Hand-over note after the visit to a builder of compact servers and storage units

They need a network card with two copper 10-gigabit Ethernet ports for machines that have only a low-profile PCIe slot free. Their present machines top out at 1 Gbit/s, and the cabling in the buildings stays. They want 20,000 cards a year.

What it must fit
- Slot: PCIe CEM, four lanes, low profile. The board is 1.57 mm thick and at most 68.9 mm high. Parts may stand 14.47 mm in front of the board and 2.67 mm behind it.
- Chassis: the standard low-profile bracket opening, 79.2 x 18.42 mm, with one chassis screw.
- Length: a drive cage stands behind the slot, so nothing may reach more than 125 mm inward from the bracket's outer face.
- Cables: RJ45 plugs to IEC 60603-7, up to 11.68 x 6.6 mm, with eight contacts at 1.02 mm pitch. Each contact must press with at least 0.98 N. Isolation from the cable is 1500 V.

Use
- Both ports run at full speed day and night, with 45 °C air around the card. The host gives no directed airflow at this slot.
- All power comes from the slot, 12 W at most.
- People trip over cables: a latched plug must stand a 50 N pull. Plugs are pushed home with up to 30 N.
- Speed and activity must be visible at each port from outside.
- A technician fits the card with the host off, using a screwdriver. Anything on it that wears out must be replaceable on site with the same screwdriver and no soldering.
- Mass at most 100 g, because the machines are shipped with their cards fitted.

Money
They will pay about 120 euros. We need to build it for 75 euros or less, controller chip included.

---

**Sixty degrees for 8.3 watts**

A two-port 10GBASE-T controller gives off about 8.3 W and may reach 105 °C. In 45 °C air that leaves 60 K, or 60 / 8.3 = 7.2 K/W from chip to air. This governs the layout more than anything else.

The other loads are the 50 N pull on a latched plug, the 30 N push, and the 12 W supply limit. The chip and a 0.7 W fan use 9.0 W. A linear regulator feeding the chip's low core voltage would waste more than the chip uses, so the board needs step-down converters. I budget 10.5 W for the whole card, about 0.9 A at 12 V.

**Still air or a fan**

A fanless card has no wearing part, so I size that first at the brief's limits. Behind the ports there is room for a sink 102 x 56 mm, with seven fins 10.4 mm tall at 8 mm pitch. That is about 20,500 mm² of surface. At 7 W/m²K in still air it gives 1 / (7 x 0.0205) = 7.0 K/W. The chip joint adds 0.6 K/W, so the total just misses 7.2. It would also cover the ground that the converters' coils and capacitors need.

So the card gets a fan. A fan on top of the fins doesn't fit. The chip, its pad and a 2 mm base use 4.1 of the 14.47 mm, and the fan stack takes 8.3 mm, which leaves 2 mm for fins. The fan therefore sits in a 39 mm pocket milled into the fins, with its hub level with their tips.

**A sink that is mostly extrusion**

The sink is 69 x 50 x 10.3 mm, in aluminium 6063. Copper would spread heat better, but the 69 x 50 x 2 mm base alone would weigh 62 g instead of 19 g and take the card to about 128 g.

The cost target points the same way. One extruded section gives all thirteen fins, and only the pocket, cross cuts and holes are machined. The fins taper from 1.4 to 0.8 mm at 2.85 mm pitch. Eleven cuts, 2 mm wide, let air leave sideways as well as along the fins. The fin field is 35.6 mm wide, so a bare ledge on each side takes the fixings.

About 340 mm of fin length remains around the pocket: 340 x 8.3 x 2 = 5,600 mm², or 8,600 mm² with the base. At an assumed 30 W/m²K the sink runs 32 K above its air.

**Pressing on the chip without crushing it**

Four rigid screws would turn any error in chip height into force on the solder balls. Four sprung nylon push pins on a 42 mm square avoid that. Each spring is 0.45 mm stainless wire with a rate of about 1.43 N/mm, compressed from 10.8 to 6.8 mm: 4.0 x 1.43 = 5.7 N, or 23 N in all. An error of 0.2 mm changes each spring by only 0.3 N.

Four foam bumpers steady the sink's corners. Squeezed by a quarter, each takes 40 kPa x 16 mm² = 0.6 N, so about 20 N reaches the chip. A silicone pad squeezed to 0.4 mm fills the joint. At 3 W/mK over the 15 mm square die it costs 0.0004 / (3 x 0.000225) = 0.6 K/W, about 5 K.

**A fan that comes off alone**

The fan is the wearing part, so it is a unit of its own. A bought brushless motor is glued into a 0.5 mm steel base, and a nine-blade impeller is glued to its rotor. Gluing the motor straight into the sink would save the base but break the replacement rule.

Two legs of the base run out under the blades to the sink's bare ledges, where two M3 screws hold them. Screws in the pocket's floor would have to pass between the blades. The 4.4 mm there lets through the 3.2 mm head of an M1.6 screw, which needs a smaller screwdriver than the chassis screw, but not the 5.6 mm head of an M3. I order the M3 screws with a size 2 cross recess, as the usual chassis screw has. The impeller is 37 mm across, 1 mm clear of the fins all round and 1.1 mm clear of the screw heads.

The sink's base gives each screw 2 mm of thread, or four turns. The tips end 0.6 mm above the board, which must carry no parts or outer tracks there, because a hard push on the screwdriver can tilt the sprung sink until a tip touches. The lead runs under a hook on the base, out along an open gap between two fins, and ends in a two-pole plug. The fan lifts off with its plug on, and the sink stays on the chip.

**Two ports in 14.47 mm**

Stacked ports don't fit: a 1.7 mm floor and two 6.8 mm cavities already make 15.3 mm. Side by side at 20.5 mm pitch, they fit between the bracket's two fixing points. I use the same single jack twice instead of a double one, so one smaller set of tools makes 40,000 a year.

The housing is flame-retardant, glass-filled PBT. The plug's latch faces the board, which is notched for it. Two catches hold the latch. Each takes 25 N at a lever of 0.56 mm on a section 0.9 mm high and 1.2 mm thick: 25 x 0.56 / 0.216 = 65 MPa, about half the material's strength at room temperature. Two 3 mm posts carry the pull into the board at 25 / 7.1 = 3.5 MPa in shear.

The contacts are 0.4 mm phosphor bronze, gold-plated, with their tips preloaded on a ledge. I estimate 1.1 to 1.8 N on the plug over its tolerance, at up to about 500 MPa. Short and long contacts alternate and their legs cross, so that the crosstalk of the legs opposes that of the arms. Bought magnetics behind them give the 1500 V isolation. Two LEDs in each jack show speed and activity.

**Shield and bracket**

Each jack wears a 0.2 mm tinned brass shield. Its four fingers press on the bracket's window and earth it to the chassis. The bracket is 0.8 mm nickel-plated steel. Two ears reach behind the board and take M3 screws. The sheet holds only 1.6 turns of thread, so drawn collars lengthen it to 1.8 mm.

**Processes at 20,000 a year**

- Bracket, shield, contacts and fan base come from progressive dies or a multi-slide. Each is made from one sheet and, apart from small drawn collars, dimples and studs, unfolds flat.
- Housing, contact carrier and impeller are moulded. The housing needs two slides and draft along the plug's way. The impeller's blades don't overlap, so its mould opens straight.
- The board is a routed multilayer FR4 panel with reflowed parts.
- Pad, bumpers and label are die-cut, and the springs are coiled.
- Controller, magnetics, LEDs, motor, push pins, screws, socket and plug are bought.

**Order of assembly**

1. Reflow the board with its controller.
2. Mould the carrier over eight contacts, solder them to the magnetics, and slide this insert into the housing from behind, against a dummy plug that lifts the tips onto their ledge.
3. Add the LEDs, slide the shield on from the front, fold its rear flap down and solder the earth pin.
4. Solder both jacks and the fan socket into the board.
5. Build the fan, screw it into the sink, add pad and bumpers, lay the sink on the chip, and press the four pins with their springs home in diagonal pairs.
6. Plug in the fan, slide the bracket over the jacks, fit its two screws and add the label.

**Check against the brief**

- Slot and height: met at nominal size. The board is 68.9 mm high, which is the limit, so its drawing must allow no plus tolerance, and 1.57 mm thick. The pin heads stand 12.4 of 14.47 mm in front and the bracket screws 2.4 of 2.67 mm behind. ISO 7045 lets these screws be 4.24 mm long, which uses up the rest, so I must order them at 4 mm at most. The small parts on the board must be chosen within the same limits.
- Bracket opening: met at 79.2 x 18.42 mm. The sheet is stock 0.8 mm where the standard has 0.86, so its fit in the chassis is to be tested.
- Length: met, 113.5 of 125 mm from the bracket's outer face.
- Plug fit: met, with a cavity of 11.9 x 6.8 mm for plugs up to 11.68 x 6.6 mm, and contacts at 1.02 mm.
- Existing cabling: open. 10GBASE-T reaches 100 m on Cat 6A but at most 55 m on Cat 6, so the buyer must tell us the category and lengths.
- Contact force of 0.98 N: to be tested. The estimate is 1.1 N at least, at a high stress for the strip.
- Isolation: the magnetics are rated at 1500 V; the finished card is to be tested.
- Full speed at 45 °C: to be tested. Air warming of about 6 K at the fan's free flow, 32 K at the sink and 5 K in the pad give about 90 °C, before the spread in the base and the chip's own resistance. Fan flow is the least certain figure. The motor sits on the sink at about 83 °C, and its maker must confirm its life there. Crosstalk with the crossed legs is also unmeasured.
- Power: to be tested. The budget is 10.5 W against 12 W.
- 50 N pull and 30 N push: to be tested. Catches and posts have margin on paper, before heat and the notch at the catches' root; these, the bracket and its ears aren't worked out and must be before release.
- Lights: met, two at each port.
- Replacement: met. The fan comes off on site without soldering. Its two M3 screws lie outside the impeller and take the usual chassis screwdriver, and its plug is pulled by hand. How a hard push on the screwdriver loads the chip's edge is to be tested.
- Mass: not shown yet. The estimate is 85 g before the small parts on the board, which have 15 g left; their list must be weighed up against that.
- Cost: not costed. Quotes, the controller's first, must show whether 75 euros can be kept. The extruded sink, the single jack used twice and the stock bracket strip serve it.

design.py (build123d, millimetres) builds the pieces and their assembly, and ends with product, the parts list, where each made piece names the folder of its shop programs. Its other words: bodies: what moves as one, the first standing still; joins: how the copies of a body hold; joints: a tree, each at 0 in the pose drawn; flexible: thin and springy; cables: drawn only; order: each copy with the way it comes from, and how far; show: about six seconds of the product at work; stands: false if it is held, hung or bolted down; mounted: what a wall, door or bench holds; set: formed after fitting; part_of: the larger machine; yearly: how many are made in a year; spec: the ratings, loads, sizes and flows of such a product; tools: tool points with their payload.

FILE: design.py
"""Low-profile PCIe x4 network card with two 10GBASE-T ports and a fan-cooled controller."""
from math import cos, radians, sin, tan

from build123d import *

# The card's axes: x from the board's front edge, y up from the finger tips, z from the board's back.

# Board: PCIe CEM low-profile card with an x4 edge connector
BOARD_L, BOARD_H, BOARD_T, BOARD_R = 111.6, 68.9, 1.57, 2
BODY_Y, FOOT_Y, FOOT_W = 12.75, 4.5, 15
GUARD_X, GUARD_W = 33.35, 8
TAB_X, TAB_W, TAB_CHAMFER = 45, 34.3, 0.5
KEY_X, KEY_W, KEY_H = 57.15, 1.9, 8.4
BEVEL, BEVEL_H = 20, 1.3
SCREW_X, SCREW_YS, MOUNT_D = 7.25, (9.35, 63.25), 3.2
NOTCH_W, NOTCH_L = 6.5, 4.9
LEAD_D, LEAD_HOLE, LEAD_L = 0.5, 0.9, 3
TEST_AT, TEST_PITCH, TEST_PINS, TEST_HOLE = (85.7, 65.4), 2.54, 6, 1
SOCKET_AT, SOCKET_PITCH, SOCKET_HOLE = (21, 65.2), 2, 0.75
SOCKET_W, SOCKET_D, SOCKET_H, SOCKET_WALL, SOCKET_OFFSET, PLUG_H = 5.9, 4.5, 6, 0.5, -0.55, 8
SOCKET_FLOOR, SOCKET_R, SOCKET_SLOT = 1.5, 0.4, 0.9
LABEL_AT, LABEL_W, LABEL_H, LABEL_R, LABEL_T = (109.2, 55.2), 4.6, 16, 0.5, 0.1

# Bracket: PCIe CEM low-profile I/O bracket
SHEET, SHEET_R = 0.8, 0.6  # stock strip for the standard's 0.86
PLATE_X, PLATE_Z, PLATE_W, PLATE_L = -1.9, -1.55, 18.42, 79.2
FLANGE_X, FLANGE_SHIFT, FLANGE_CHAMFER, SLOT_X, SLOT_W = -14, 3.17, 1.2, -6.1, 4.42
DIMPLE_X, DIMPLE_Z, DIMPLE_D, DIMPLE_H = -10.9, 4.5, 1.2, 0.6
TONGUE_W, TONGUE_Y, TONGUE_BEND_Y, TONGUE_ANGLE, TONGUE_R = 10.2, -3.3, -5.6, 5, 2
EAR_W, EAR_X, EAR_R, COLLAR_H, EAR_THREAD = 8, 12.4, 1.5, 1, 3
RIB_YS, RIB_X, RIB_R, RELIEF_W, RELIEF_L = (6.4, 63), 1.2, 1, 1.5, 0.8
WINDOW_GAP, WINDOW_R = 0.25, 0.4
PLATE_Z1, PLATE_MID, PLATE_TIP = PLATE_Z + PLATE_W, PLATE_Z + PLATE_W / 2, BOARD_H - SHEET - PLATE_L
RIB_Z = PLATE_Z1 - SHEET - SHEET_R

# Jacks: RJ45 to IEC 60603-7, latch toward the board; x from the face, y from the middle, z from the board
JACK_X, JACK_YS, JACK_L, JACK_W = -3, (46.8, 26.3), 23.8, 17.6
JACK_H, DRAFT, HOUSING_GAP = 11.4, 0.5, 0.3
CAVITY_W, CAVITY_H, FLOOR, STOP_X = 11.9, 6.8, 1.7, 9.1
LATCH_W, LATCH_STEP, THROAT_W, CATCH_X = 6.3, 1.4, 4.06, 2.4
CHIN_X, CHIN_W, CHIN_H = 1.2, 9, 0.6  # the catches begin behind the bracket's face, clear of the chassis
HEEL_X, HEEL_L, HEEL_W, HEEL_H = 2.1, 0.8, 4, 1.4  # stops for the bracket
CHANNEL_X, CHANNEL_W, CHANNEL_Z, ROOF_Z = 3.6, 8.4, 2.6, 10.2  # room for the contacts
COMB_X, COMB_T, LEDGE_X, LEDGE_Z = 5, 0.42, 4.4, 8.92  # ribs that guide the contacts' tips, and the ledge on which these rest
BAY_X, BAY_W, BAY_Z, WELL_W, FLOOR_X, MODULE_X = 11.5, 14.4, 0.8, 11.4, 15.4, 16  # room for the insert
CARRIER_Z, CARRIER_T, INSERT_GAP = 1.6, 1.4, 0.1
POST_X, POST_Y, POST_D, POST_L, POST_HOLE = 13.4, 5, 3, 3.8, 3.2
CONTACTS, CONTACT_PITCH, CONTACT_W, CONTACT_T, CONTACT_R = 8, 1.02, 0.4, 0.4, 0.8
TIP_X, RAMP, CREST_X, CREST_Z = 3.7, 35, 7, 7.35
SPRING_W, TAPER_X, CROSS_ZS, TAIL_W, TAIL_ZS = 1, 11.4, (7.2, 5.2), 0.5, (2.2, 0.9)
SHORT, LONG = (12.6, 13, 1), (13.5, 24, -1)  # each kind's leg, the rise of its arm and the way it crosses
SHORT_FREE, LONG_FREE = 2.6, 5.3  # degrees that the arms are bent beyond their rest
MODULE_PINS = [(20.1, 2.03 * (k - 2.5)) for k in range(6)] + [(22.7, 2.03 * k) for k in (-3, -2, -1, 1, 2, 3)]
EARTH_Z, EARTH_D, EARTH_L, EARTH_HOLE = 7, 0.7, 0.6, 1
LAMP_Y, LAMP_Z, LAMP_W, LAMP_H, LAMP_L, LAMP_LEADS = 7.7, 7.7, 1.5, 1.9, 10.2, (4.5, 7, 9.5)
HOLDER_L, HOLDER_W = 6.2, 0.9  # sheathes the lamp's leads, and is held down by the shield's roof
FOIL, FOIL_R, SEAM = 0.2, 0.2, 0.5
SKIRT_X, SKIRT_Z, SHOULDER_W = 2.3, 1.5, 2.2  # the shield stands on its legs' shoulders, clear of pads and tracks
MOUTH_W, MOUTH_ZS, LIGHT_Y = 12.2, (1.6, 9.6), 6.7  # a web between mouth and lamp window
FINGER_Y, FINGER_Z, FINGER_W, FINGER_SLOT, FINGER_SLOT_XS = 5, 5.3, 1, 1.9, (0.65, 8.8)
FINGER_ROOT, FINGER_WEB, FINGER_DIP = 7.1, 0.6, 0.4  # the fingers spring from a web across their slots
FINGER_LINE = [(7, 0), (4.8, 1), (1.6, 0.39), (1.2, 0.06)]  # root, crest, toe and tip as made; the bracket's window presses them in by 0.2
WIPER_W, WIPER_NOTCH, WIPER_LINE = 2.4, 0.4, [(FOIL / 2, 6.15), (5.2, 5.71), (5.8, 5.85)]  # a plug presses each aside by 0.2
LEG_W, LEG_HOLE, LUG_X, LUG_W = 1.2, 1.6, 12, 2
CLASP_L, CLASP_ZS, CLASP_GAP, FOLD_SLOT_Y, FOLD_SLOT_L = 2.3, (3, 9), 0.05, 3.8, 6
STUD_AT, STUD_D, STUD_H, STUD_HOLE = (22.4, 6), 0.6, 0.3, 1.15  # the clasps snap over studs in the sides
NOSE_Z = FLOOR - LATCH_STEP
WINDOW_W, WINDOW_Z, WINDOW_H = JACK_W + 2 * WINDOW_GAP, BOARD_T - CHIN_H - WINDOW_GAP, JACK_H + CHIN_H + 2 * WINDOW_GAP

# Cooler
SINK_AT, SINK_L, SINK_W, SINK_H, SINK_BASE = (59.7, 41.7), 69, 50, 10.3, 2
FINS, FIN_PITCH, FIN_ROOT, FIN_TIP, FIN_FILLET = 13, 2.85, 1.4, 0.8, 0.6
CUTS, CUT_PITCH, CUT_W, POCKET_D = 11, 6, 2, 39
CHIP_W, CHIP_T, DIE_W, CHIP_H, PAD_W, PAD_R, PAD_T, PAD_GAP = 23, 1.1, 15, 1.7, 16, 1, 0.5, 0.4
BUMPER_AT, BUMPER_W, BUMPER_R, BUMPER_T = (30, 20), 4, 0.5, 2.8  # foam, squeezed to the gap: they steady the sink and leave the springs' force to the chip
PIN_SQUARE, PIN_D, PIN_HOLE, PIN_HEAD_D, PIN_HEAD_T, PIN_L = 42, 3.6, 3.8, 5.4, 1.5, 12.5
NECK_D, NECK_L = 3, 2.2  # the pin's shoulder meets the board long before its spring is solid
BARB_D, BARB_TIP, BARB_L, SLIT_W, SLIT_L = 4.1, 2.2, 2.4, 1, 7
SPRING_D, SPRING_WIRE, SPRING_COILS, SPRING_FREE = 4.6, 0.45, 3.5, 10.8
BASE_D, BASE_T, BASE_LEG_W, BASE_FILLET, BASE_LEGS, BASE_SCREW_R = 22.4, 0.5, 5.6, 0.8, (80, 260), 22.4  # opposite legs, under the blades to the sink's ledges
FAN_THREAD, FAN_SCREW_L, FAN_HOLE = 3, 4, 3.2
WIRE_D, WIRE_Y, ARM_ANGLE, ARM_R, ARM_W = 0.7, 4.5 * FIN_PITCH, 140, 15, 5.6  # the fan's lead runs along an arm and out between two fins
HOOK_R, HOOK_W, HOOK_L, HOOK_H = 14, 2, 3.4, 1.25  # keeps the lead under the blades
SPIGOT_D, SPIGOT_H, SPIGOT_GAP, ROTOR_D, ROTOR_H, SHAFT_D = 4, 1, 0.05, 15, 4.8, 1.5
GLUE_GAP, CRUSH_RIBS, CRUSH_R, CRUSH = 0.1, 3, 0.4, 0.04  # the hub's seat on the rotor
FAN_D, HUB_D, HUB_H, HUB_WALL, BLADES = 37, 17, 6.4, 1, 9
BLADE_ZS, BLADE_CAMBER = (6, 1.9), 0.4  # upper face at the leading and the trailing edge
BLADE_ROWS = [(8, 113, 86, 1.4), (10.8, 109, 87, 1.3), (13.5, 111, 88, 1.2), (16.2, 115, 91, 1.1), (19.2, 123, 94, 1)]  # radius, angles of both edges, depth
SINK_Z = BOARD_T + CHIP_H + PAD_GAP
DECK_Z = SINK_Z + SINK_BASE
HUB_Z = SINK_Z + SINK_H - HUB_H
SPRING_L = PIN_L - DECK_Z
LOW, AHEAD = (Align.CENTER, Align.CENTER, Align.MIN), (Align.MIN, Align.CENTER, Align.MIN)


def polar(r, angle):
    return r * cos(radians(angle)), r * sin(radians(angle))


def rounded(corners):
    """A face from corners (x, y) or (x, y, radius)."""
    with BuildSketch() as face:
        with BuildLine():
            FilletPolyline([c[:2] for c in corners], radius=[c[2] if len(c) == 3 else 0 for c in corners], close=True)
        make_face()
    return face.sketch


def bent(points, t, r):
    """The section of a sheet of thickness t along its middle line, with inner bend radius r."""
    with BuildSketch() as face:
        with BuildLine():
            FilletPolyline(*points, radius=r + t / 2)
        trace(line_width=t)
    return face.sketch.clean()


PIN_PLACES = [(x * PIN_SQUARE / 2, y * PIN_SQUARE / 2) for x in (-1, 1) for y in (-1, 1)]
FAN_SCREWS = [polar(BASE_SCREW_R, a) for a in BASE_LEGS]
BUMPER_PLACES = [(x * BUMPER_AT[0], y * BUMPER_AT[1]) for x in (-1, 1) for y in (-1, 1)]
CUT_XS = [(k - (CUTS - 1) / 2) * CUT_PITCH for k in range(CUTS)]
SPEED_LEADS, LINK_LEADS = LAMP_LEADS, LAMP_LEADS[:2]
CONTACT_YS = [(k - (CONTACTS - 1) / 2) * CONTACT_PITCH for k in range(CONTACTS)]
CONTACT_ROWS = {LONG: CONTACT_YS[::2], SHORT: CONTACT_YS[1::2]}
TAIL_PLACES = [(x, y + way * CONTACT_PITCH) for (x, rise, way), ys in CONTACT_ROWS.items() for y in ys]
LEG_PLACES = [(POST_X, s * (JACK_W - FOIL) / 2) for s in (-1, 1)]
POST_PLACES = [(POST_X, s * POST_Y) for s in (-1, 1)]
BOARD_OUTLINE = [
    (0, FOOT_Y, BOARD_R), (FOOT_W, FOOT_Y, BOARD_R), (FOOT_W, BODY_Y, BOARD_R),
    (GUARD_X, BODY_Y, BOARD_R), (GUARD_X, FOOT_Y, BOARD_R), (GUARD_X + GUARD_W, FOOT_Y, BOARD_R),
    (GUARD_X + GUARD_W, BODY_Y, 1.8), (TAB_X, BODY_Y, 1.8), (TAB_X, TAB_CHAMFER), (TAB_X + TAB_CHAMFER, 0),
    (KEY_X - KEY_W / 2 - TAB_CHAMFER, 0), (KEY_X - KEY_W / 2, TAB_CHAMFER), (KEY_X - KEY_W / 2, KEY_H, 0.9),
    (KEY_X + KEY_W / 2, KEY_H, 0.9), (KEY_X + KEY_W / 2, TAB_CHAMFER), (KEY_X + KEY_W / 2 + TAB_CHAMFER, 0),
    (TAB_X + TAB_W - TAB_CHAMFER, 0), (TAB_X + TAB_W, TAB_CHAMFER), (TAB_X + TAB_W, BODY_Y, BOARD_R),
    (BOARD_L, BODY_Y, BOARD_R), (BOARD_L, BOARD_H, BOARD_R), (0, BOARD_H, BOARD_R),
    *[(x, y + s * NOTCH_W / 2, 1) for y in JACK_YS for x, s in ((0, 1), (NOTCH_L, 1), (NOTCH_L, -1), (0, -1))]]


def make_board():
    with BuildPart() as board:
        with BuildSketch():
            add(rounded(BOARD_OUTLINE))
            with Locations([(SCREW_X, y) for y in SCREW_YS], [(SINK_AT[0] + x, SINK_AT[1] + y) for x, y in PIN_PLACES]):
                Circle(MOUNT_D / 2, mode=Mode.SUBTRACT)
            with Locations([(JACK_X, y) for y in JACK_YS]):
                with Locations(MODULE_PINS, [(x, LAMP_Y) for x in SPEED_LEADS], [(x, -LAMP_Y) for x in LINK_LEADS]):
                    Circle(LEAD_HOLE / 2, mode=Mode.SUBTRACT)
                with Locations(POST_PLACES):
                    Circle(POST_HOLE / 2, mode=Mode.SUBTRACT)
                with Locations(LEG_PLACES):
                    Circle(LEG_HOLE / 2, mode=Mode.SUBTRACT)
            with Locations(SOCKET_AT), GridLocations(SOCKET_PITCH, 0, 2, 1):
                Circle(SOCKET_HOLE / 2, mode=Mode.SUBTRACT)
            with Locations(TEST_AT), GridLocations(TEST_PITCH, 0, TEST_PINS, 1, align=Align.MIN):
                Circle(TEST_HOLE / 2, mode=Mode.SUBTRACT)
        extrude(amount=BOARD_T)
        with BuildSketch(Plane.YZ.offset(TAB_X)):  # lead-in on both faces of the fingers
            depth = BEVEL_H * tan(radians(BEVEL))
            Polygon((0, 0), (BEVEL_H, 0), (0, depth), align=None)
            Polygon((0, BOARD_T), (0, BOARD_T - depth), (BEVEL_H, BOARD_T), align=None)
        extrude(amount=TAB_W, mode=Mode.SUBTRACT)
    return board.part


def bracket_edges():
    """The plate's back and front edge in (y, z), from the tongue up, with the reliefs beside ears and rib."""
    shoulder = TONGUE_Y + (PLATE_W - TONGUE_W) / 2
    (a, b), (c, d) = [(y - EAR_W / 2, y + EAR_W / 2) for y in SCREW_YS]
    (e, f), back, front, r = RIB_YS, SHEET_R + RELIEF_L, RIB_Z - RELIEF_L, 0.7
    tongue = lambda s: [(PLATE_TIP, PLATE_MID + s * TONGUE_W / 2, TONGUE_R), (TONGUE_Y, PLATE_MID + s * TONGUE_W / 2, 1), (shoulder, PLATE_MID + s * PLATE_W / 2, 2)]
    below = lambda y, edge, z: [(y - RELIEF_W, edge, 1), (y - RELIEF_W, z, r), (y, z, r)]
    above = lambda y, edge, z: [(y, z, r), (y + RELIEF_W, z, r), (y + RELIEF_W, edge, 1)]
    return ([*tongue(-1), *below(a, PLATE_Z, back), (a, SHEET_R), (b, SHEET_R), *above(b, PLATE_Z, back), *below(c, PLATE_Z, back), (c, SHEET_R), (d, SHEET_R)],
            [*tongue(1), *below(e, PLATE_Z1, front), (e, RIB_Z), (f, RIB_Z), *above(f, PLATE_Z1, front)])


def make_bracket():
    x, top, (back, front) = PLATE_X + SHEET / 2, BOARD_H - SHEET / 2, bracket_edges()
    z0, z1, ear_top = PLATE_Z + FLANGE_SHIFT, PLATE_Z1 + FLANGE_SHIFT, SCREW_YS[1] + EAR_W / 2
    with BuildPart() as bracket:
        with BuildSketch(Plane.XY.offset(PLATE_Z)):  # tongue, plate and top flange
            kick = (TONGUE_BEND_Y - PLATE_TIP) * tan(radians(TONGUE_ANGLE))
            add(bent([(x - kick, PLATE_TIP), (x, TONGUE_BEND_Y), (x, top), (FLANGE_X, top)], SHEET, SHEET_R))
        extrude(amount=PLATE_W + FLANGE_SHIFT)
        with BuildSketch(Plane.YZ):
            add(rounded([*back, (ear_top, z0), (BOARD_H, z0), (BOARD_H, z1), (ear_top, z1), (ear_top, PLATE_Z1), *front[::-1]]))
            with Locations([(y, WINDOW_Z + WINDOW_H / 2) for y in JACK_YS]):
                RectangleRounded(WINDOW_W, WINDOW_H, WINDOW_R, mode=Mode.SUBTRACT)
        extrude(amount=FLANGE_X, both=True, mode=Mode.INTERSECT)
        with BuildSketch(Plane.XZ.offset(-BOARD_H)):  # the flange's slot for the chassis screw, and its corners
            with Locations((SLOT_X, PLATE_Z1 + FLANGE_SHIFT)):
                SlotCenterToCenter(2 * FLANGE_SHIFT, SLOT_W, rotation=90)
            with Locations((PLATE_X - SHEET_R - 0.1, PLATE_Z1)):
                Rectangle(3, FLANGE_SHIFT, align=Align.MIN)
            with Locations((FLANGE_X, z0), (FLANGE_X, z1)):
                RegularPolygon(FLANGE_CHAMFER, 4)
        extrude(amount=BOARD_H - ear_top, mode=Mode.SUBTRACT)
        for y, mode in ((BOARD_H - SHEET, Mode.ADD), (BOARD_H, Mode.SUBTRACT)):  # dimple that grounds it on the chassis
            with Locations(Plane((DIMPLE_X, y, DIMPLE_Z), z_dir=(0, -1, 0))):
                Cone(DIMPLE_D / 2 + DIMPLE_H, DIMPLE_D / 2, DIMPLE_H, align=LOW, mode=mode)
        with BuildSketch(Plane.XZ.offset(-RIB_YS[0])):  # stiffening rib
            add(bent([(x, RIB_Z - SHEET), (x, PLATE_Z1 - SHEET / 2), (RIB_X, PLATE_Z1 - SHEET / 2)], SHEET, SHEET_R))
        extrude(amount=RIB_YS[0] - RIB_YS[1])
        fillet(bracket.edges().filter_by(Axis.Z).group_by(Axis.X)[-1], RIB_R)
        with BuildSketch(*[Plane.XZ.offset(-y) for y in SCREW_YS]):  # ears behind the board
            add(bent([(x, 2 * SHEET_R), (x, -SHEET / 2), (EAR_X, -SHEET / 2)], SHEET, SHEET_R))
        extrude(amount=EAR_W / 2, both=True)
        fillet(bracket.edges().filter_by(Axis.Z).group_by(Axis.X)[-1], EAR_R)
        with Locations([(SCREW_X, y, -SHEET - COLLAR_H) for y in SCREW_YS]):  # tapped collars
            Cylinder((EAR_THREAD + SHEET) / 2, COLLAR_H, align=LOW)
            Cylinder(EAR_THREAD / 2, COLLAR_H + SHEET, align=LOW, mode=Mode.SUBTRACT)
    return bracket.part


def jack_cores():
    """The hollows of a jack's housing: those that open to the front, to the rear and downward."""
    with BuildPart() as front:
        with BuildSketch(Plane.YZ.offset(STOP_X)), Locations((0, FLOOR + CAVITY_H / 2)):
            Rectangle(CAVITY_W, CAVITY_H)
        extrude(amount=-STOP_X, taper=-DRAFT)
        with BuildSketch(Plane.YZ), Locations((0, FLOOR)):
            Rectangle(LATCH_W, 2 * LATCH_STEP)
        extrude(amount=CATCH_X)
        depth = WIPER_LINE[-1][0] + 0.3
        with BuildSketch(Plane.YZ.offset(depth)), Locations((0, FINGER_Z)):  # room for the wipers
            Rectangle(2 * (WIPER_LINE[0][1] + 0.15), WIPER_W + WIPER_NOTCH)
        extrude(amount=-depth, taper=-DRAFT)
    with BuildPart() as rear:
        for x, w, z0, z1, end in ((CHANNEL_X, CHANNEL_W, CHANNEL_Z, ROOF_Z, BAY_X), (BAY_X, WELL_W, BAY_Z, ROOF_Z + 0.08, MODULE_X),
                                  (BAY_X, BAY_W, BAY_Z, CARRIER_Z + CARRIER_T, MODULE_X), (MODULE_X, BAY_W + 0.1, BAY_Z, ROOF_Z + 0.12, JACK_L)):
            with BuildSketch(Plane.YZ.offset(x)), Locations((0, (z0 + z1) / 2)):  # channel, well, the carrier's grooves, bay
                Rectangle(w, z1 - z0)
            extrude(amount=end - x, taper=-DRAFT)
        with BuildSketch(Plane.XY.offset(FLOOR + CAVITY_H)), Locations((CHANNEL_X, 0)), GridLocations(0, CONTACT_PITCH, 1, CONTACTS + 1):
            SlotOverall(2 * (COMB_X - CHANNEL_X), COMB_T)
        extrude(amount=JACK_H, mode=Mode.SUBTRACT)
        with Locations((CHANNEL_X, 0, FLOOR + CAVITY_H)):
            Box(LEDGE_X - CHANNEL_X, CAVITY_W, LEDGE_Z - FLOOR - CAVITY_H, align=AHEAD, mode=Mode.SUBTRACT)
    with BuildPart() as under:
        with Locations((CATCH_X, 0, 0)):
            Box(BAY_X - CATCH_X, LATCH_W, CHANNEL_Z, align=AHEAD)
        with Locations((0, 0, -CHIN_H)):
            Box(CATCH_X, THROAT_W, CHIN_H + FLOOR, align=AHEAD)
        Box(CHIN_X, JACK_W, NOSE_Z, align=AHEAD)
        with Locations((FLOOR_X, 0, 0)):
            Box(JACK_L - FLOOR_X, BAY_W, BAY_Z, align=AHEAD)
    return front.part, rear.part, under.part

def make_jack_body():
    w, top = JACK_W - 2 * HOUSING_GAP, JACK_H - HOUSING_GAP
    with BuildPart() as housing:
        with BuildSketch():
            with Locations((JACK_L / 2, 0)):
                Rectangle(JACK_L - 2 * HOUSING_GAP, w)
            with Locations([(LAMP_LEADS[1], s * w / 2) for s in (-1, 1)]):  # room for the lamps' holders
                Rectangle(HOLDER_L + 0.4, w - 2 * LAMP_Y + HOLDER_W + INSERT_GAP, mode=Mode.SUBTRACT)
        extrude(amount=top, taper=DRAFT)
        with BuildSketch(Plane.XY.offset(LAMP_Z)), Locations([(0, s * (LAMP_Y + 0.2)) for s in (-1, 1)]):
            Rectangle(2 * LAMP_L + 0.6, LAMP_W + 0.5)
        with BuildSketch(Plane.XY.offset(FINGER_Z - FINGER_W)), Locations([(0, s * w / 2) for s in (-1, 1)]):  # the fingers' tips dip in here
            Rectangle(2 * LAMP_LEADS[0], 2 * FINGER_DIP)
        with BuildSketch(Plane.XY.offset(top - FINGER_DIP)), Locations([(0, s * FINGER_Y) for s in (-1, 1)]):
            Rectangle(2 * CATCH_X, FINGER_SLOT)
        extrude(amount=JACK_H, taper=-DRAFT, mode=Mode.SUBTRACT)
        with Locations((CHIN_X, 0, -CHIN_H)):  # catches and heels hang before the board's edge
            Box(CATCH_X - CHIN_X, CHIN_W, CHIN_H, align=AHEAD)
        with Locations([(HEEL_X, s * (LATCH_W + HEEL_W) / 2, -HEEL_H) for s in (-1, 1)]):
            Box(HEEL_L, HEEL_W, HEEL_H, align=AHEAD)
        with BuildSketch(), Locations(POST_PLACES):  # longer than the leads, which they lead in
            Circle(POST_D / 2)
        extrude(amount=-POST_L, taper=DRAFT)
        chamfer(housing.edges().group_by(Axis.Z)[0], 0.4)
    return housing.part


def make_jack_housing():
    with BuildPart() as housing:
        add(make_jack_body())
        add(jack_cores(), mode=Mode.SUBTRACT)
    return housing.part


def finger_line(level, way):
    """The middle line of a spring finger that rises from a wall at this level."""
    return [(FINGER_ROOT, level), *[(x, level + way * h) for x, h in FINGER_LINE]]


def side_edge():
    """A side's lower edge in (x, z), from the nose to the rear, with its leg."""
    leg = lambda s: [(POST_X + s * w / 2, z) for w, z in ((SHOULDER_W, SKIRT_Z), (SHOULDER_W, 0), (LEG_W, 0), (LEG_W, -LEAD_L))]
    return [(SKIRT_X, NOSE_Z), (SKIRT_X, SKIRT_Z), *leg(-1), *leg(1)[::-1], (JACK_L - SEAM, SKIRT_Z)]


def slot_end():
    """What lies of a finger's slot behind the web."""
    x, b, end = FINGER_ROOT + FINGER_WEB, FINGER_SLOT / 2, FINGER_SLOT_XS[1]
    return [(x, -b), (end, -b, 0.9), (end, b, 0.9), (x, b)]


def make_jack_shield():
    """The rear flap is folded down once the housing is inside, until its clasps snap."""
    face, side, top, rear = FOIL / 2, (JACK_W - FOIL) / 2, JACK_H - FOIL / 2, JACK_L - FOIL / 2
    half = JACK_W / 2 - SEAM
    with BuildPart() as shield:
        with BuildSketch(Plane.XY.offset(-LEAD_L)):  # face and sides
            add(bent([(JACK_L - SEAM, side), (face, side), (face, -side), (JACK_L - SEAM, -side)], FOIL, FOIL_R))
        extrude(amount=JACK_H + LEAD_L)
        with BuildSketch(Plane.XZ):
            add(rounded([(0, NOSE_Z), *side_edge(), (JACK_L - SEAM, JACK_H - SEAM), (0, JACK_H - SEAM)]))
            with Locations((LUG_X, JACK_H - FOIL)):  # tabs that carry the roof's lugs
                Rectangle(LUG_W, 2 * SEAM, align=(Align.CENTER, Align.MAX))
        extrude(amount=JACK_W, both=True, mode=Mode.INTERSECT)
        with BuildSketch(Plane.XZ):  # face, roof and rear flap
            add(bent([(face, NOSE_Z), (face, top), (rear, top), (rear, SKIRT_Z)], FOIL, FOIL_R))
        extrude(amount=half, both=True)
        with Locations((LUG_X, 0, top)):
            Box(LUG_W, JACK_W, FOIL)
        with BuildSketch(Plane.XY.offset(CLASP_ZS[0])):  # the flap's clasps
            y = side + FOIL + CLASP_GAP
            add(bent([(JACK_L - CLASP_L, y), (rear, y), (rear, -y), (JACK_L - CLASP_L, -y)], FOIL, FOIL_R))
        extrude(amount=CLASP_ZS[1] - CLASP_ZS[0])
        for s in (-1, 1):
            wall = Plane((STUD_AT[0], s * JACK_W / 2, STUD_AT[1]), z_dir=(0, s, 0))
            with Locations(wall):
                Cylinder(STUD_HOLE / 2, 2 * FOIL, align=LOW, mode=Mode.SUBTRACT)
            for depth, mode in ((0, Mode.ADD), (FOIL, Mode.SUBTRACT)):
                with Locations(wall.offset(-depth)):
                    Cone(STUD_D / 2 + STUD_H, STUD_D / 2, STUD_H, align=LOW, mode=mode)
        with BuildSketch(Plane.YZ.offset(rear)), Locations((0, EARTH_Z)):  # for the magnetics' earth pin
            Circle(EARTH_HOLE / 2)
        extrude(amount=FOIL, both=True, mode=Mode.SUBTRACT)
        with BuildSketch(Plane.YZ):  # mouth, latch way, lamp windows
            with Locations((0, sum(MOUTH_ZS) / 2)):
                Rectangle(MOUTH_W, MOUTH_ZS[1] - MOUTH_ZS[0])
            Rectangle(CHIN_W, 2 * MOUTH_ZS[0])
            with Locations((0, FINGER_Z)):
                Rectangle(2 * LIGHT_Y, WIPER_W + 2 * WIPER_NOTCH)
            with Locations([(s * (LIGHT_Y + 2), LAMP_Z + LAMP_H / 2) for s in (-1, 1)]):
                Rectangle(4, LAMP_H)
        extrude(amount=SEAM, mode=Mode.SUBTRACT)
        with BuildSketch(Plane.XY.offset(FINGER_Z)):  # wipers that touch the plug's shield
            add(bent([(face, LIGHT_Y), *WIPER_LINE], FOIL, FOIL_R))
            mirror(about=Plane.XZ)
        extrude(amount=WIPER_W / 2, both=True)
        with Locations([(JACK_L, s * FOLD_SLOT_Y, JACK_H) for s in (-1, 1)]):  # slots that ease the flap's fold
            Box(2 * (FOIL + FOIL_R), FOLD_SLOT_L, 2 * (FOIL + FOIL_R), mode=Mode.SUBTRACT)
        with BuildSketch(*[Plane((0, s * FINGER_Y, top)) for s in (-1, 1)], *[Plane((0, s * side, FINGER_Z), (1, 0, 0), (0, 1, 0)) for s in (-1, 1)]):
            add(rounded(slot_end()))
            with Locations((FINGER_ROOT, 0)):
                Rectangle(FINGER_ROOT - FINGER_SLOT_XS[0], FINGER_SLOT, align=(Align.MAX, Align.CENTER))
        extrude(amount=FOIL, both=True, mode=Mode.SUBTRACT)
        with BuildSketch(*[Plane.XZ.offset(s * FINGER_Y) for s in (-1, 1)]):  # fingers that press on the bracket
            add(bent(finger_line(top, 1), FOIL, FOIL_R))
        with BuildSketch(Plane.XY.offset(FINGER_Z)):
            add([bent(finger_line(s * side, s), FOIL, FOIL_R) for s in (-1, 1)])
        extrude(amount=FINGER_W / 2, both=True)
    return shield.part


def contact_line(leg_x, rise):
    """A contact's middle line in (x, z): tip, knee, crest, shoulder and tail."""
    r, tip_z = CONTACT_R + CONTACT_T / 2, LEDGE_Z + CONTACT_T / 2
    dx, dz = polar(r / cos(radians((RAMP + rise) / 2)), (rise - RAMP) / 2 - 90)
    x, z = CREST_X + dx, CREST_Z + CONTACT_T / 2 + r + dz
    return [(TIP_X, tip_z), (x - (tip_z - z) / tan(radians(RAMP)), tip_z), (x, z), (leg_x, z + (leg_x - x) * tan(radians(rise))), (leg_x, TAIL_ZS[1])]


def leg_edge(way, side):
    """One edge of a contact's leg in (y, z), from the top: it steps over by a pitch, and narrows to the tail inside the carrier."""
    y, wide, narrow = way * CONTACT_PITCH, side * SPRING_W / 2, side * TAIL_W / 2
    return [(wide, CROSS_ZS[0]), (y + wide, CROSS_ZS[1]), (y + wide, TAIL_ZS[0]), (y + narrow, TAIL_ZS[0]), (y + narrow, TAIL_ZS[1])]


def make_jack_contact(leg_x, rise, way):
    """The tip is preloaded on the comb's ledge. A plug's blade (5.89 to 6.15 high) slides under the crest, which presses on it with 1.1 to 1.8 N.
    Short and long contacts alternate and their legs cross, so that the crosstalk of the legs opposes that of the arms."""
    with BuildPart() as contact:
        with BuildSketch(Plane.XZ):
            add(bent(contact_line(leg_x, rise), CONTACT_T, CONTACT_R))
        extrude(amount=CONTACT_PITCH + SPRING_W, both=True)
        with BuildSketch():  # narrow in the plug's slots, and wider as the moment grows
            edge = [(0, CONTACT_W / 2), (STOP_X, CONTACT_W / 2), (TAPER_X, SPRING_W / 2), (TAPER_X, BAY_W / 2), (MODULE_X, BAY_W / 2)]
            Polygon(*[(x, -y) for x, y in edge], *edge[::-1], align=None)
        extrude(amount=JACK_H, mode=Mode.INTERSECT)
        with BuildSketch(Plane.YZ):
            Polygon((-SPRING_W / 2, JACK_H), *leg_edge(way, -1), *leg_edge(way, 1)[::-1], (SPRING_W / 2, JACK_H), align=None)
        extrude(amount=MODULE_X, mode=Mode.INTERSECT)
    return contact.part


def contact_set():
    return [Pos(0, y) * contact for kind, ys in CONTACT_ROWS.items() for contact in [make_jack_contact(*kind)] for y in ys]


def carrier_bar():
    with BuildPart() as bar, Locations((BAY_X, 0, CARRIER_Z)):
        Box(MODULE_X - BAY_X, BAY_W - INSERT_GAP, CARRIER_T, align=AHEAD)
    return bar.part


def make_contact_carrier():
    """Moulded over the legs of all eight contacts; its ends slide in the housing's grooves."""
    contacts = contact_set()
    with BuildPart() as carrier:
        add(carrier_bar())
        add(contacts, mode=Mode.SUBTRACT)
    return carrier.part


def make_magnetics():
    """Its circuit board reaches forward under the carrier and takes the contacts' tails; the pin at the rear earths its termination."""
    end = JACK_L - HOUSING_GAP
    with BuildPart() as module:
        with BuildSketch(Plane.XZ):
            Polygon((BAY_X, BAY_Z), (MODULE_X, BAY_Z), (MODULE_X, 0), (end, 0), (end, ROOF_Z), (MODULE_X, ROOF_Z), (MODULE_X, CARRIER_Z), (BAY_X, CARRIER_Z), align=None)
        extrude(amount=BAY_W / 2 - INSERT_GAP, both=True)
        with Locations(TAIL_PLACES):
            Hole(TAIL_W / 2 + INSERT_GAP)
        with BuildSketch(), Locations(MODULE_PINS):
            Circle(LEAD_D / 2)
        extrude(amount=-LEAD_L)
        with BuildSketch(Plane.YZ.offset(end)), Locations((0, EARTH_Z)):
            Circle(EARTH_D / 2)
        extrude(amount=HOUSING_GAP + EARTH_L)
    return module.part


def make_lamp(leads):
    with BuildPart() as lamp:
        with Locations((HOUSING_GAP, 0, LAMP_Z)):
            Box(LAMP_L - HOUSING_GAP, LAMP_W, LAMP_H, align=AHEAD)
        with Locations((LAMP_LEADS[1], 0, 0)):
            Box(HOLDER_L, HOLDER_W, JACK_H - HOUSING_GAP, align=LOW)
        with Locations([(x, 0, -LEAD_L) for x in leads]):
            Box(LEAD_D, LEAD_D, LEAD_L, align=LOW)
    return lamp.part


def make_controller():
    with BuildPart() as chip:
        Box(CHIP_W, CHIP_W, CHIP_T, align=LOW)
        Box(DIE_W, DIE_W, CHIP_H, align=LOW)
    return chip.part


def make_thermal_pad():
    with BuildPart() as pad:
        with BuildSketch():
            RectangleRounded(PAD_W, PAD_W, PAD_R)
        extrude(amount=PAD_T)
    return pad.part


def make_bumper():
    with BuildPart() as bumper:
        with BuildSketch():
            RectangleRounded(BUMPER_W, BUMPER_W, BUMPER_R)
        extrude(amount=BUMPER_T)
    return bumper.part


def sink_section():
    """The extrusion: a base with tapered fins, round at tip and root."""
    corners = [(-SINK_W / 2, 0), (SINK_W / 2, 0), (SINK_W / 2, SINK_BASE)]
    for y in [((FINS - 1) / 2 - k) * FIN_PITCH for k in range(FINS)]:
        tip = FIN_TIP / 2
        corners += [(y + FIN_ROOT / 2, SINK_BASE, FIN_FILLET), (y + tip, SINK_H, tip - 0.05), (y - tip, SINK_H, tip - 0.05), (y - FIN_ROOT / 2, SINK_BASE, FIN_FILLET)]
    return [*corners, (-SINK_W / 2, SINK_BASE)]


def make_heat_sink():
    with BuildPart() as sink:
        with BuildSketch(Plane.YZ):
            add(rounded(sink_section()))
        extrude(amount=SINK_L / 2, both=True)
        with BuildSketch(Plane.XY.offset(SINK_BASE)):  # cross cuts and the fan's pocket
            with Locations([(x, 0) for x in CUT_XS]):
                Rectangle(CUT_W, SINK_W)
            Circle(POCKET_D / 2)
        extrude(amount=SINK_H, mode=Mode.SUBTRACT)
        for places, d in ((PIN_PLACES, PIN_HOLE), (FAN_SCREWS, FAN_THREAD)):
            with Locations(places):
                Hole(d / 2)
    return sink.part


def make_push_pin():
    """Origin at the barb's shoulder, on the board's back."""
    with BuildPart() as pin:
        with BuildSketch(Plane.XZ):
            Polygon((0, -BARB_L), (BARB_TIP / 2, -BARB_L), (BARB_D / 2, -0.3), (BARB_D / 2, 0), (NECK_D / 2, 0), (NECK_D / 2, NECK_L), (PIN_D / 2, NECK_L),
                    (PIN_D / 2, PIN_L), (PIN_HEAD_D / 2, PIN_L), (PIN_HEAD_D / 2, PIN_L + PIN_HEAD_T), (0, PIN_L + PIN_HEAD_T), align=None)
        revolve(axis=Axis.Z)
        with Locations((0, 0, -BARB_L)), PolarLocations(0, 2, angular_range=180):  # slits that let the barb close
            Box(BARB_D, SLIT_W, SLIT_L, align=LOW, mode=Mode.SUBTRACT)
    return pin.part


def make_spring():
    with BuildPart() as spring:
        Cylinder(SPRING_D / 2, SPRING_L, align=LOW)
        Hole(SPRING_D / 2 - SPRING_WIRE)
    return spring.part


def make_fan_base():
    with BuildPart() as base:
        with BuildSketch() as plan:
            Circle(BASE_D / 2)
            SlotCenterPoint((0, 0), polar(BASE_SCREW_R, BASE_LEGS[0]), BASE_LEG_W)  # both legs
            SlotCenterPoint(polar(ARM_R / 2, ARM_ANGLE), polar(ARM_R, ARM_ANGLE), ARM_W)
            fillet(plan.vertices().filter_by(lambda v: abs(v.Y) > BASE_FILLET and Vector(v).length < ARM_R), BASE_FILLET)
            with Locations(FAN_SCREWS):
                Circle(FAN_HOLE / 2, mode=Mode.SUBTRACT)
            with PolarLocations(HOOK_R, 1, ARM_ANGLE):
                Rectangle(HOOK_W, HOOK_L, mode=Mode.SUBTRACT)
        extrude(amount=BASE_T)
        with BuildSketch(Plane.YZ.rotated((0, 0, ARM_ANGLE)).offset(HOOK_R)):  # the hook, lanced from the arm
            y, z = -HOOK_L / 2, BASE_T / 2
            add(bent([(y - BASE_T, z), (y, z), (y + HOOK_H, z + HOOK_H), (-y - HOOK_H * tan(radians(22.5)), z + HOOK_H)], BASE_T, BASE_T / 2))
        extrude(amount=HOOK_W / 2, both=True)
        Cylinder((SPIGOT_D + BASE_T) / 2, BASE_T + SPIGOT_H, align=LOW)  # collar for the motor
        Hole(SPIGOT_D / 2)
    return base.part


def make_fan_stator():
    with BuildPart() as stator:
        Cylinder((SPIGOT_D - SPIGOT_GAP) / 2, BASE_T + SPIGOT_H, align=LOW)  # the bearing tube's foot
        with Locations((0, 0, BASE_T + SPIGOT_H)):
            Cylinder(ROTOR_D / 2 - 0.5, 0.6, align=LOW)  # driver board
            Cylinder(ROTOR_D / 2 - 2, ROTOR_H, align=LOW)  # windings round the bearing
        with Locations((0, 0, 1)):
            Cylinder(SHAFT_D / 2 + 0.02, 2 * ROTOR_H, align=LOW, mode=Mode.SUBTRACT)
    return stator.part


def make_fan_rotor():
    """Magnet cup and shaft; origin on the cup's top."""
    high = (Align.CENTER, Align.CENTER, Align.MAX)
    with BuildPart() as rotor:
        Cylinder(ROTOR_D / 2, ROTOR_H, align=high)
        with Locations((0, 0, -0.5)):
            Cylinder(ROTOR_D / 2 - 1.7, ROTOR_H, align=high, mode=Mode.SUBTRACT)
        Cylinder(SHAFT_D / 2, HUB_Z + HUB_H - HUB_WALL - DECK_Z - 1, align=high)
    return rotor.part


def make_blade():
    with BuildPart() as blade:
        for r, lead, trail, depth in BLADE_ROWS:
            a, b = Vector(polar(r, lead)), Vector(polar(r, trail))
            with BuildSketch(Plane(a, b - a, (b - a).cross(Vector(0, 0, 1)))):
                chord = (b - a).length
                upper = [(0, BLADE_ZS[0]), (chord / 2, sum(BLADE_ZS) / 2 + BLADE_CAMBER), (chord, BLADE_ZS[1])]
                lower = [(x, z - depth) for x, z in upper]
                with BuildLine():
                    ThreePointArc(upper)
                    Line(upper[2], lower[2])
                    ThreePointArc(lower[::-1])
                    Line(lower[0], upper[0])
                make_face()
        loft()
        Cylinder(FAN_D / 2, HUB_H, align=LOW, mode=Mode.INTERSECT)
    return blade.part


def make_hub():
    with BuildPart() as hub:
        Cone(HUB_D / 2 + HUB_H * tan(radians(DRAFT)), HUB_D / 2, HUB_H, align=LOW)
        fillet(hub.edges().group_by(Axis.Z)[-1], 0.3)
    return hub.part


def hub_hollow():
    """Room for the rotor's cup and its glue; three crush ribs centre the cup."""
    with BuildPart() as hollow:
        with BuildSketch():
            Circle(ROTOR_D / 2 + GLUE_GAP)
            with PolarLocations(ROTOR_D / 2 + CRUSH_R - CRUSH, CRUSH_RIBS):
                Circle(CRUSH_R, mode=Mode.SUBTRACT)
        extrude(amount=HUB_H - HUB_WALL)
    return hollow.part


def make_impeller():
    with BuildPart() as impeller:
        add(make_hub())
        with PolarLocations(0, BLADES):
            add(make_blade())
        add(hub_hollow(), mode=Mode.SUBTRACT)
    return impeller.part


def make_fan_socket():
    """Two-pole wire-to-board header at 2 mm pitch."""
    with BuildPart() as socket:
        with BuildSketch(), Locations((0, SOCKET_OFFSET)):
            RectangleRounded(SOCKET_W, SOCKET_D, SOCKET_R)
        extrude(amount=SOCKET_H)
        with BuildSketch(Plane.XY.offset(SOCKET_FLOOR)):  # well, keyway, and slits that let the ends give
            with Locations((0, SOCKET_OFFSET)):
                Rectangle(SOCKET_W - 2 * SOCKET_WALL, SOCKET_D - 2 * SOCKET_WALL)
            Rectangle(SOCKET_SLOT, SOCKET_D, align=(Align.CENTER, Align.MIN))
            Rectangle(SOCKET_W, SOCKET_SLOT)
        extrude(amount=SOCKET_H, mode=Mode.SUBTRACT)
        with Locations((0, 0, -LEAD_L)), GridLocations(SOCKET_PITCH, 0, 2, 1):
            Cylinder(LEAD_D / 2, LEAD_L + SOCKET_H - 1, align=LOW)
    return socket.part


def make_fan_plug():
    with BuildPart() as plug:
        with BuildSketch(Plane.XY.offset(SOCKET_FLOOR)), Locations((0, SOCKET_OFFSET)):  # body and key
            Rectangle(SOCKET_W - 2 * SOCKET_WALL, SOCKET_D - 2 * SOCKET_WALL)
            Rectangle(SOCKET_SLOT - 0.2, SOCKET_D / 2 - 0.2, align=(Align.CENTER, Align.MIN))
        extrude(amount=PLUG_H - SOCKET_FLOOR)
        with Locations((0, SOCKET_OFFSET, PLUG_H - 1)):  # grip
            Box(SOCKET_W, SOCKET_D - 2 * SOCKET_WALL, 1, align=LOW)
        with GridLocations(SOCKET_PITCH, 0, 2, 1):
            Cylinder(LEAD_D / 2, SOCKET_H - 0.5, align=LOW, mode=Mode.SUBTRACT)
    return plug.part


def make_label():
    with BuildPart() as label:
        with BuildSketch():
            RectangleRounded(LABEL_W, LABEL_H, LABEL_R)
        extrude(amount=LABEL_T)
    return label.part


def make_screw(d, length, head_d, head_h):
    """ISO 7045 pan head screw."""
    with BuildPart() as screw:
        Cylinder(head_d / 2, head_h, align=LOW)
        fillet(screw.edges().group_by(Axis.Z)[-1], head_h / 2)
        Cylinder(d / 2, length, align=(Align.CENTER, Align.CENTER, Align.MAX))
        with BuildSketch(Plane.XY.offset(head_h)):
            Rectangle(d, d / 4)
            Rectangle(d / 4, d)
        extrude(amount=-head_h / 2, mode=Mode.SUBTRACT)
    return screw.part

CARD = Pos(0, 0, -PLATE_TIP) * Rot(90, 0, 0)
COOLER = CARD * Pos(*SINK_AT)

JACKS = [CARD * Pos(JACK_X, y, BOARD_T) for y in JACK_YS]

if __name__ == "__main__":
    housing, shield, carrier, magnetics = make_jack_housing(), make_jack_shield(), make_contact_carrier(), make_magnetics()
    contact, long_contact = make_jack_contact(*SHORT), make_jack_contact(*LONG)
    speed_lamp, link_lamp, pin, spring = make_lamp(SPEED_LEADS), make_lamp(LINK_LEADS), make_push_pin(), make_spring()
    bracket_screw, fan_screw, bumper = make_screw(EAR_THREAD, 4, 5.6, 2.4), make_screw(FAN_THREAD, FAN_SCREW_L, 5.6, 2.4), make_bumper()
    assembly = Compound(children=[
        CARD * make_board(),  # Board-1
        CARD * make_bracket(),  # Bracket-1
        *[CARD * Pos(SCREW_X, y, BOARD_T) * bracket_screw for y in SCREW_YS],  # Bracket screw
        *[jack * housing for jack in JACKS],  # Jack housing
        *[jack * shield for jack in JACKS],  # Jack shield
        *[jack * Pos(0, y) * contact for jack in JACKS for y in CONTACT_ROWS[SHORT]],  # Jack contact
        *[jack * Pos(0, y) * long_contact for jack in JACKS for y in CONTACT_ROWS[LONG]],  # Long contact
        *[jack * carrier for jack in JACKS],  # Contact carrier
        *[jack * magnetics for jack in JACKS],  # Magnetics
        *[jack * Pos(0, LAMP_Y) * speed_lamp for jack in JACKS],  # Speed LED
        *[jack * Pos(0, -LAMP_Y) * link_lamp for jack in JACKS],  # Link LED
        COOLER * Pos(0, 0, BOARD_T) * make_controller(),  # Controller-1
        COOLER * Pos(0, 0, SINK_Z - PAD_T) * make_thermal_pad(),  # Thermal pad-1
        COOLER * Pos(0, 0, SINK_Z) * make_heat_sink(),  # Heat sink-1
        *[COOLER * Pos(x, y, SINK_Z - BUMPER_T) * bumper for x, y in BUMPER_PLACES],  # Bumper
        *[COOLER * Pos(x, y) * pin for x, y in PIN_PLACES],  # Push pin
        *[COOLER * Pos(x, y, DECK_Z) * spring for x, y in PIN_PLACES],  # Spring
        COOLER * Pos(0, 0, DECK_Z) * make_fan_base(),  # Fan base-1
        *[COOLER * Pos(x, y, DECK_Z + BASE_T) * fan_screw for x, y in FAN_SCREWS],  # Fan screw
        COOLER * Pos(0, 0, DECK_Z) * make_fan_stator(),  # Fan stator-1
        COOLER * Pos(0, 0, HUB_Z + HUB_H - HUB_WALL) * make_fan_rotor(),  # Fan rotor-1
        COOLER * Pos(0, 0, HUB_Z) * make_impeller(),  # Impeller-1
        CARD * Pos(*SOCKET_AT, BOARD_T) * make_fan_socket(),  # Fan socket-1
        CARD * Pos(*SOCKET_AT, BOARD_T) * make_fan_plug(),  # Fan plug-1
        CARD * Pos(*LABEL_AT, BOARD_T) * make_label(),  # Label-1
    ])


def at(x, y, z):
    """A point of the card, in the product's frame."""
    return [x, -z, y - PLATE_TIP]


def copies(name, count, first=1):
    return [f"{name}-{k}" for k in range(first, first + count)]


FRONT, BACK, OUT, IN, UP, DOWN = [0, -1, 0], [0, 1, 0], [-1, 0, 0], [1, 0, 0], [0, 0, 1], [0, 0, -1]
MOTOR = "fan motor 12 V 0.7 W, brushless, outer rotor 15 x 7, foot 4, with lead, 6000 rpm, 2.5 CFM 35 Pa with its impeller"


def fan_lead(side, finish):
    # from the motor's driver board under the hook, and out along an open gap between the fins, so that the fan lifts off with its plug on
    (x, y), s = SINK_AT, side * WIRE_D / 2
    on_arm = lambda r, h: (Pos(x, y, DECK_Z + BASE_T + h) * Rot(0, 0, ARM_ANGLE) * Pos(r, (HOOK_H - WIRE_D / 2) / 2 + s)).position
    along, in_gap = [cos(radians(ARM_ANGLE)), 0, sin(radians(ARM_ANGLE))], DECK_Z + 1 - s
    px, py = SOCKET_AT[0] + side * SOCKET_PITCH / 2, SOCKET_AT[1]
    return {"d": WIRE_D, "finish": finish, "through": [["card", at(*point), way] for point, way in [
        (on_arm(ROTOR_D / 3, SPIGOT_H - WIRE_D / 2), along), (on_arm(BASE_D / 2, WIRE_D / 2), along), (on_arm(ARM_R + 1, WIRE_D / 2), along),
        ((x - 16, y + WIRE_Y, in_gap), OUT), ((x - SINK_L / 2, y + WIRE_Y, in_gap), OUT), ((x - SINK_L / 2 - 2, y + WIRE_Y + 2.5, in_gap), UP),
        ((px, py - 5, BOARD_T + PLUG_H), FRONT), ((px, py - 2.5, BOARD_T + PLUG_H + 2), UP), ((px, py, BOARD_T + PLUG_H), BACK)]]}


def contacts_of(k):
    row = CONTACTS // 2
    return [part for name in ("Jack contact", "Long contact") for part in copies(name, row, 1 + (k - 1) * row)]


def jack_steps(k):
    # The insert goes in against a dummy plug, which lifts the contacts' tips onto their ledge
    return [{"group": f"insert {k}", "steps": [{"put": contacts_of(k)}, {"put": [f"Contact carrier-{k}"], "from": BACK, "travel": 4}, {"put": [f"Magnetics-{k}"], "from": BACK, "travel": 12}]},
            {"group": f"jack {k}", "steps": [
                {"put": [f"Jack housing-{k}"]}, {"put": [f"@insert {k}"], "from": IN, "travel": 25},
                {"put": [f"Speed LED-{k}", f"Link LED-{k}"], "from": FRONT, "travel": 16}, {"put": [f"Jack shield-{k}"], "from": OUT, "travel": 36}]},
            {"put": [f"@jack {k}"], "from": FRONT, "travel": 18}]


product = {
    "name": "Dual-port 10GBASE-T PCIe network card",
    "yearly": 20000,
    "part_of": "server",
    "stands": False,
    "mounted": ["Bracket-1"],
    "pieces": {
        "Board": {"folder": "board", "material": "FR4", "finish": "#0b4f9a plastic"},  # blue solder mask
        "Bracket": {"folder": "bracket", "material": "steel DC01", "finish": "nickel"},
        "Jack housing": {"folder": "jack_housing", "material": "PBT-GF30 V0", "finish": "black plastic"},
        "Jack shield": {"folder": "jack_shield", "material": "brass C260", "finish": "tin", "flexible": True, "set": True},  # only its fingers and wipers flex
        "Jack contact": {"folder": "jack_contact", "material": "phosphor bronze", "finish": "gold", "flexible": True},  # spring temper
        "Long contact": {"folder": "long_contact", "material": "phosphor bronze", "finish": "gold", "flexible": True},
        "Contact carrier": {"folder": "contact_carrier", "material": "PBT-GF30 V0", "finish": "black plastic"},
        "Heat sink": {"folder": "heat_sink", "material": "aluminium 6063-T6", "finish": "aluminium"},
        "Thermal pad": {"folder": "thermal_pad", "material": "silicone", "finish": "grey rubber"},  # ceramic-filled, 3 W/mK
        "Bumper": {"folder": "bumper", "material": "foam", "finish": "black rubber"},  # soft microcellular polyurethane, 40 kPa at 25%, for 90 C
        "Spring": {"folder": "spring", "material": "stainless steel 304", "finish": "stainless steel"},
        "Fan base": {"folder": "fan_base", "material": "steel DC01", "finish": "zinc steel"},
        "Impeller": {"folder": "impeller", "material": "PBT-GF30 V0", "finish": "black plastic"},
        "Label": {"folder": "label", "material": "PET", "finish": "white plastic"},
        "Controller": {"bought": "Ethernet controller chip, two 10GBASE-T ports, BGA 23 x 23, 8.3 W", "material": "silicon on laminate", "finish": "dark grey plastic", "grams": 3},
        "Magnetics": {"bought": "10GBASE-T magnetics module, four transformers with chokes, crosstalk compensation and termination to an earth pin, 1500 V", "material": "ferrite and copper in plastic", "finish": "black plastic", "grams": 2.5},
        "Speed LED": {"bought": "LED green and yellow 2 V 5 mA, in a right-angle holder, three leads", "material": "epoxy", "finish": "#35502f plastic", "grams": 0.1},
        "Link LED": {"bought": "LED green 2 V 5 mA, in a right-angle holder, two leads", "material": "epoxy", "finish": "#35502f plastic", "grams": 0.1},
        "Push pin": {"bought": "nylon push pin 12.5 long for heat sinks, with a shoulder, barbed for a 3.2 hole", "material": "PA6", "finish": "#dcdcdc plastic", "grams": 0.15, "flexible": True},
        "Fan stator": {"bought": MOTOR, "material": "steel and copper", "finish": "dark grey plastic", "grams": 2.5},
        "Fan rotor": {"bought": MOTOR, "material": "steel and ferrite", "finish": "steel", "grams": 2},
        "Fan socket": {"bought": "wire-to-board socket, 2 poles, 2.0 pitch, 2 A", "material": "PA6 V0", "finish": "#ecebdc plastic", "grams": 0.1},
        "Fan plug": {"bought": "wire-to-board plug, 2 poles, 2.0 pitch, 2 A", "material": "PA6 V0", "finish": "#ecebdc plastic", "grams": 0.1},
        "Bracket screw": {"bought": "ISO7045 M3x4"},
        "Fan screw": {"bought": "ISO7045 M3x4"},  # ordered with a size 2 cross recess, for the chassis screwdriver
    },
    "bodies": {"card": ["Board-1"], "fan": ["Fan rotor-1", "Impeller-1"]},
    "joins": [
        *[[part, "Board-1", "solder"] for part in ["Controller-1", "Fan socket-1", *copies("Magnetics", 2), *copies("Jack shield", 2), *copies("Speed LED", 2), *copies("Link LED", 2)]],
        *[[part, f"Magnetics-{k}", "solder"] for k in (1, 2) for part in [*contacts_of(k), f"Jack shield-{k}"]],
        *[[f"Contact carrier-{k}", part, "overmould"] for k in (1, 2) for part in contacts_of(k)],
        *[[part, "Board-1", "snap"] for part in copies("Push pin", 4)],
        ["Thermal pad-1", "Heat sink-1", "glue"],  # it clings by its own tack until the springs press it
        ["Label-1", "Board-1", "glue"], *[[part, "Heat sink-1", "glue"] for part in copies("Bumper", 4)],
        *[[part, "Heat sink-1", "glue"] for part in copies("Fan screw", 2)], *[[part, "Bracket-1", "glue"] for part in copies("Bracket screw", 2)],  # thread lock that a screwdriver undoes
        ["Fan stator-1", "Fan base-1", "glue"], ["Impeller-1", "Fan rotor-1", "glue"],  # slip fits with retaining compound, so that no press loads the bearing
        ["Fan plug-1", "Fan socket-1", "press"]],  # held by its contacts and friction lock, and pulled by hand
    "joints": [{"name": "fan", "type": "hinge", "on": "card", "moves": "fan", "at": at(*SINK_AT, HUB_Z), "axis": FRONT}],
    "cables": [fan_lead(1, "red rubber"), fan_lead(-1, "black rubber")],
    "order": [
        {"put": ["Board-1"]},
        {"put": ["Controller-1", "Fan socket-1"], "from": FRONT, "travel": 10},
        *jack_steps(1), *jack_steps(2),
        {"group": "fan", "steps": [{"put": ["Fan base-1"]}, {"put": ["Fan stator-1", "Fan rotor-1"], "from": FRONT, "travel": 10}, {"put": ["Impeller-1"], "from": FRONT, "travel": 10}]},
        {"group": "cooler", "steps": [
            {"put": ["Heat sink-1"]}, {"put": ["@fan"], "from": FRONT, "travel": 12}, {"put": copies("Fan screw", 2), "from": FRONT, "travel": 14},
            {"put": ["Thermal pad-1", *copies("Bumper", 4)], "from": BACK, "travel": 5}]},
        {"put": ["@cooler"], "from": FRONT, "travel": 15},
        {"put": copies("Spring", 4), "from": FRONT, "travel": 12},
        {"put": copies("Push pin", 4), "from": FRONT, "travel": 20},
        {"put": ["Fan plug-1"], "from": FRONT, "travel": 12},
        {"put": ["Bracket-1"], "from": OUT, "travel": 18},
        {"put": copies("Bracket screw", 2), "from": FRONT, "travel": 20},
        {"put": ["Label-1"], "from": FRONT, "travel": 15}],
    "show": [{"light": True, "seconds": 1}, {"move": {"fan": 2880}, "seconds": 5, "steady": True}],
    "spec": {
        "mates": [["Board-1", "PCIe card"], ["Bracket-1", "PCIe bracket"], ["Jack housing-1", "RJ45 jack"]],
        "swap": {"pull": UP, "grip": "Bracket-1", "tools": True},
        "air": {"in": FRONT, "watts": 10.5, "rise": 15, "inlet": 45},
        "loads": [{"on": "Jack housing-1", "newtons": newtons, "way": way, "at": at(JACK_X + x, JACK_YS[0] + y, BOARD_T + z)}  # a cable's pull, and a plug pushed home
                  for newtons, way, x, y, z in ((50, OUT, CATCH_X, LATCH_W / 2, 0), (30, IN, STOP_X, POST_Y, FINGER_Z))],
        "volts": 12, "watts": 10.5, "grams": 85},
}
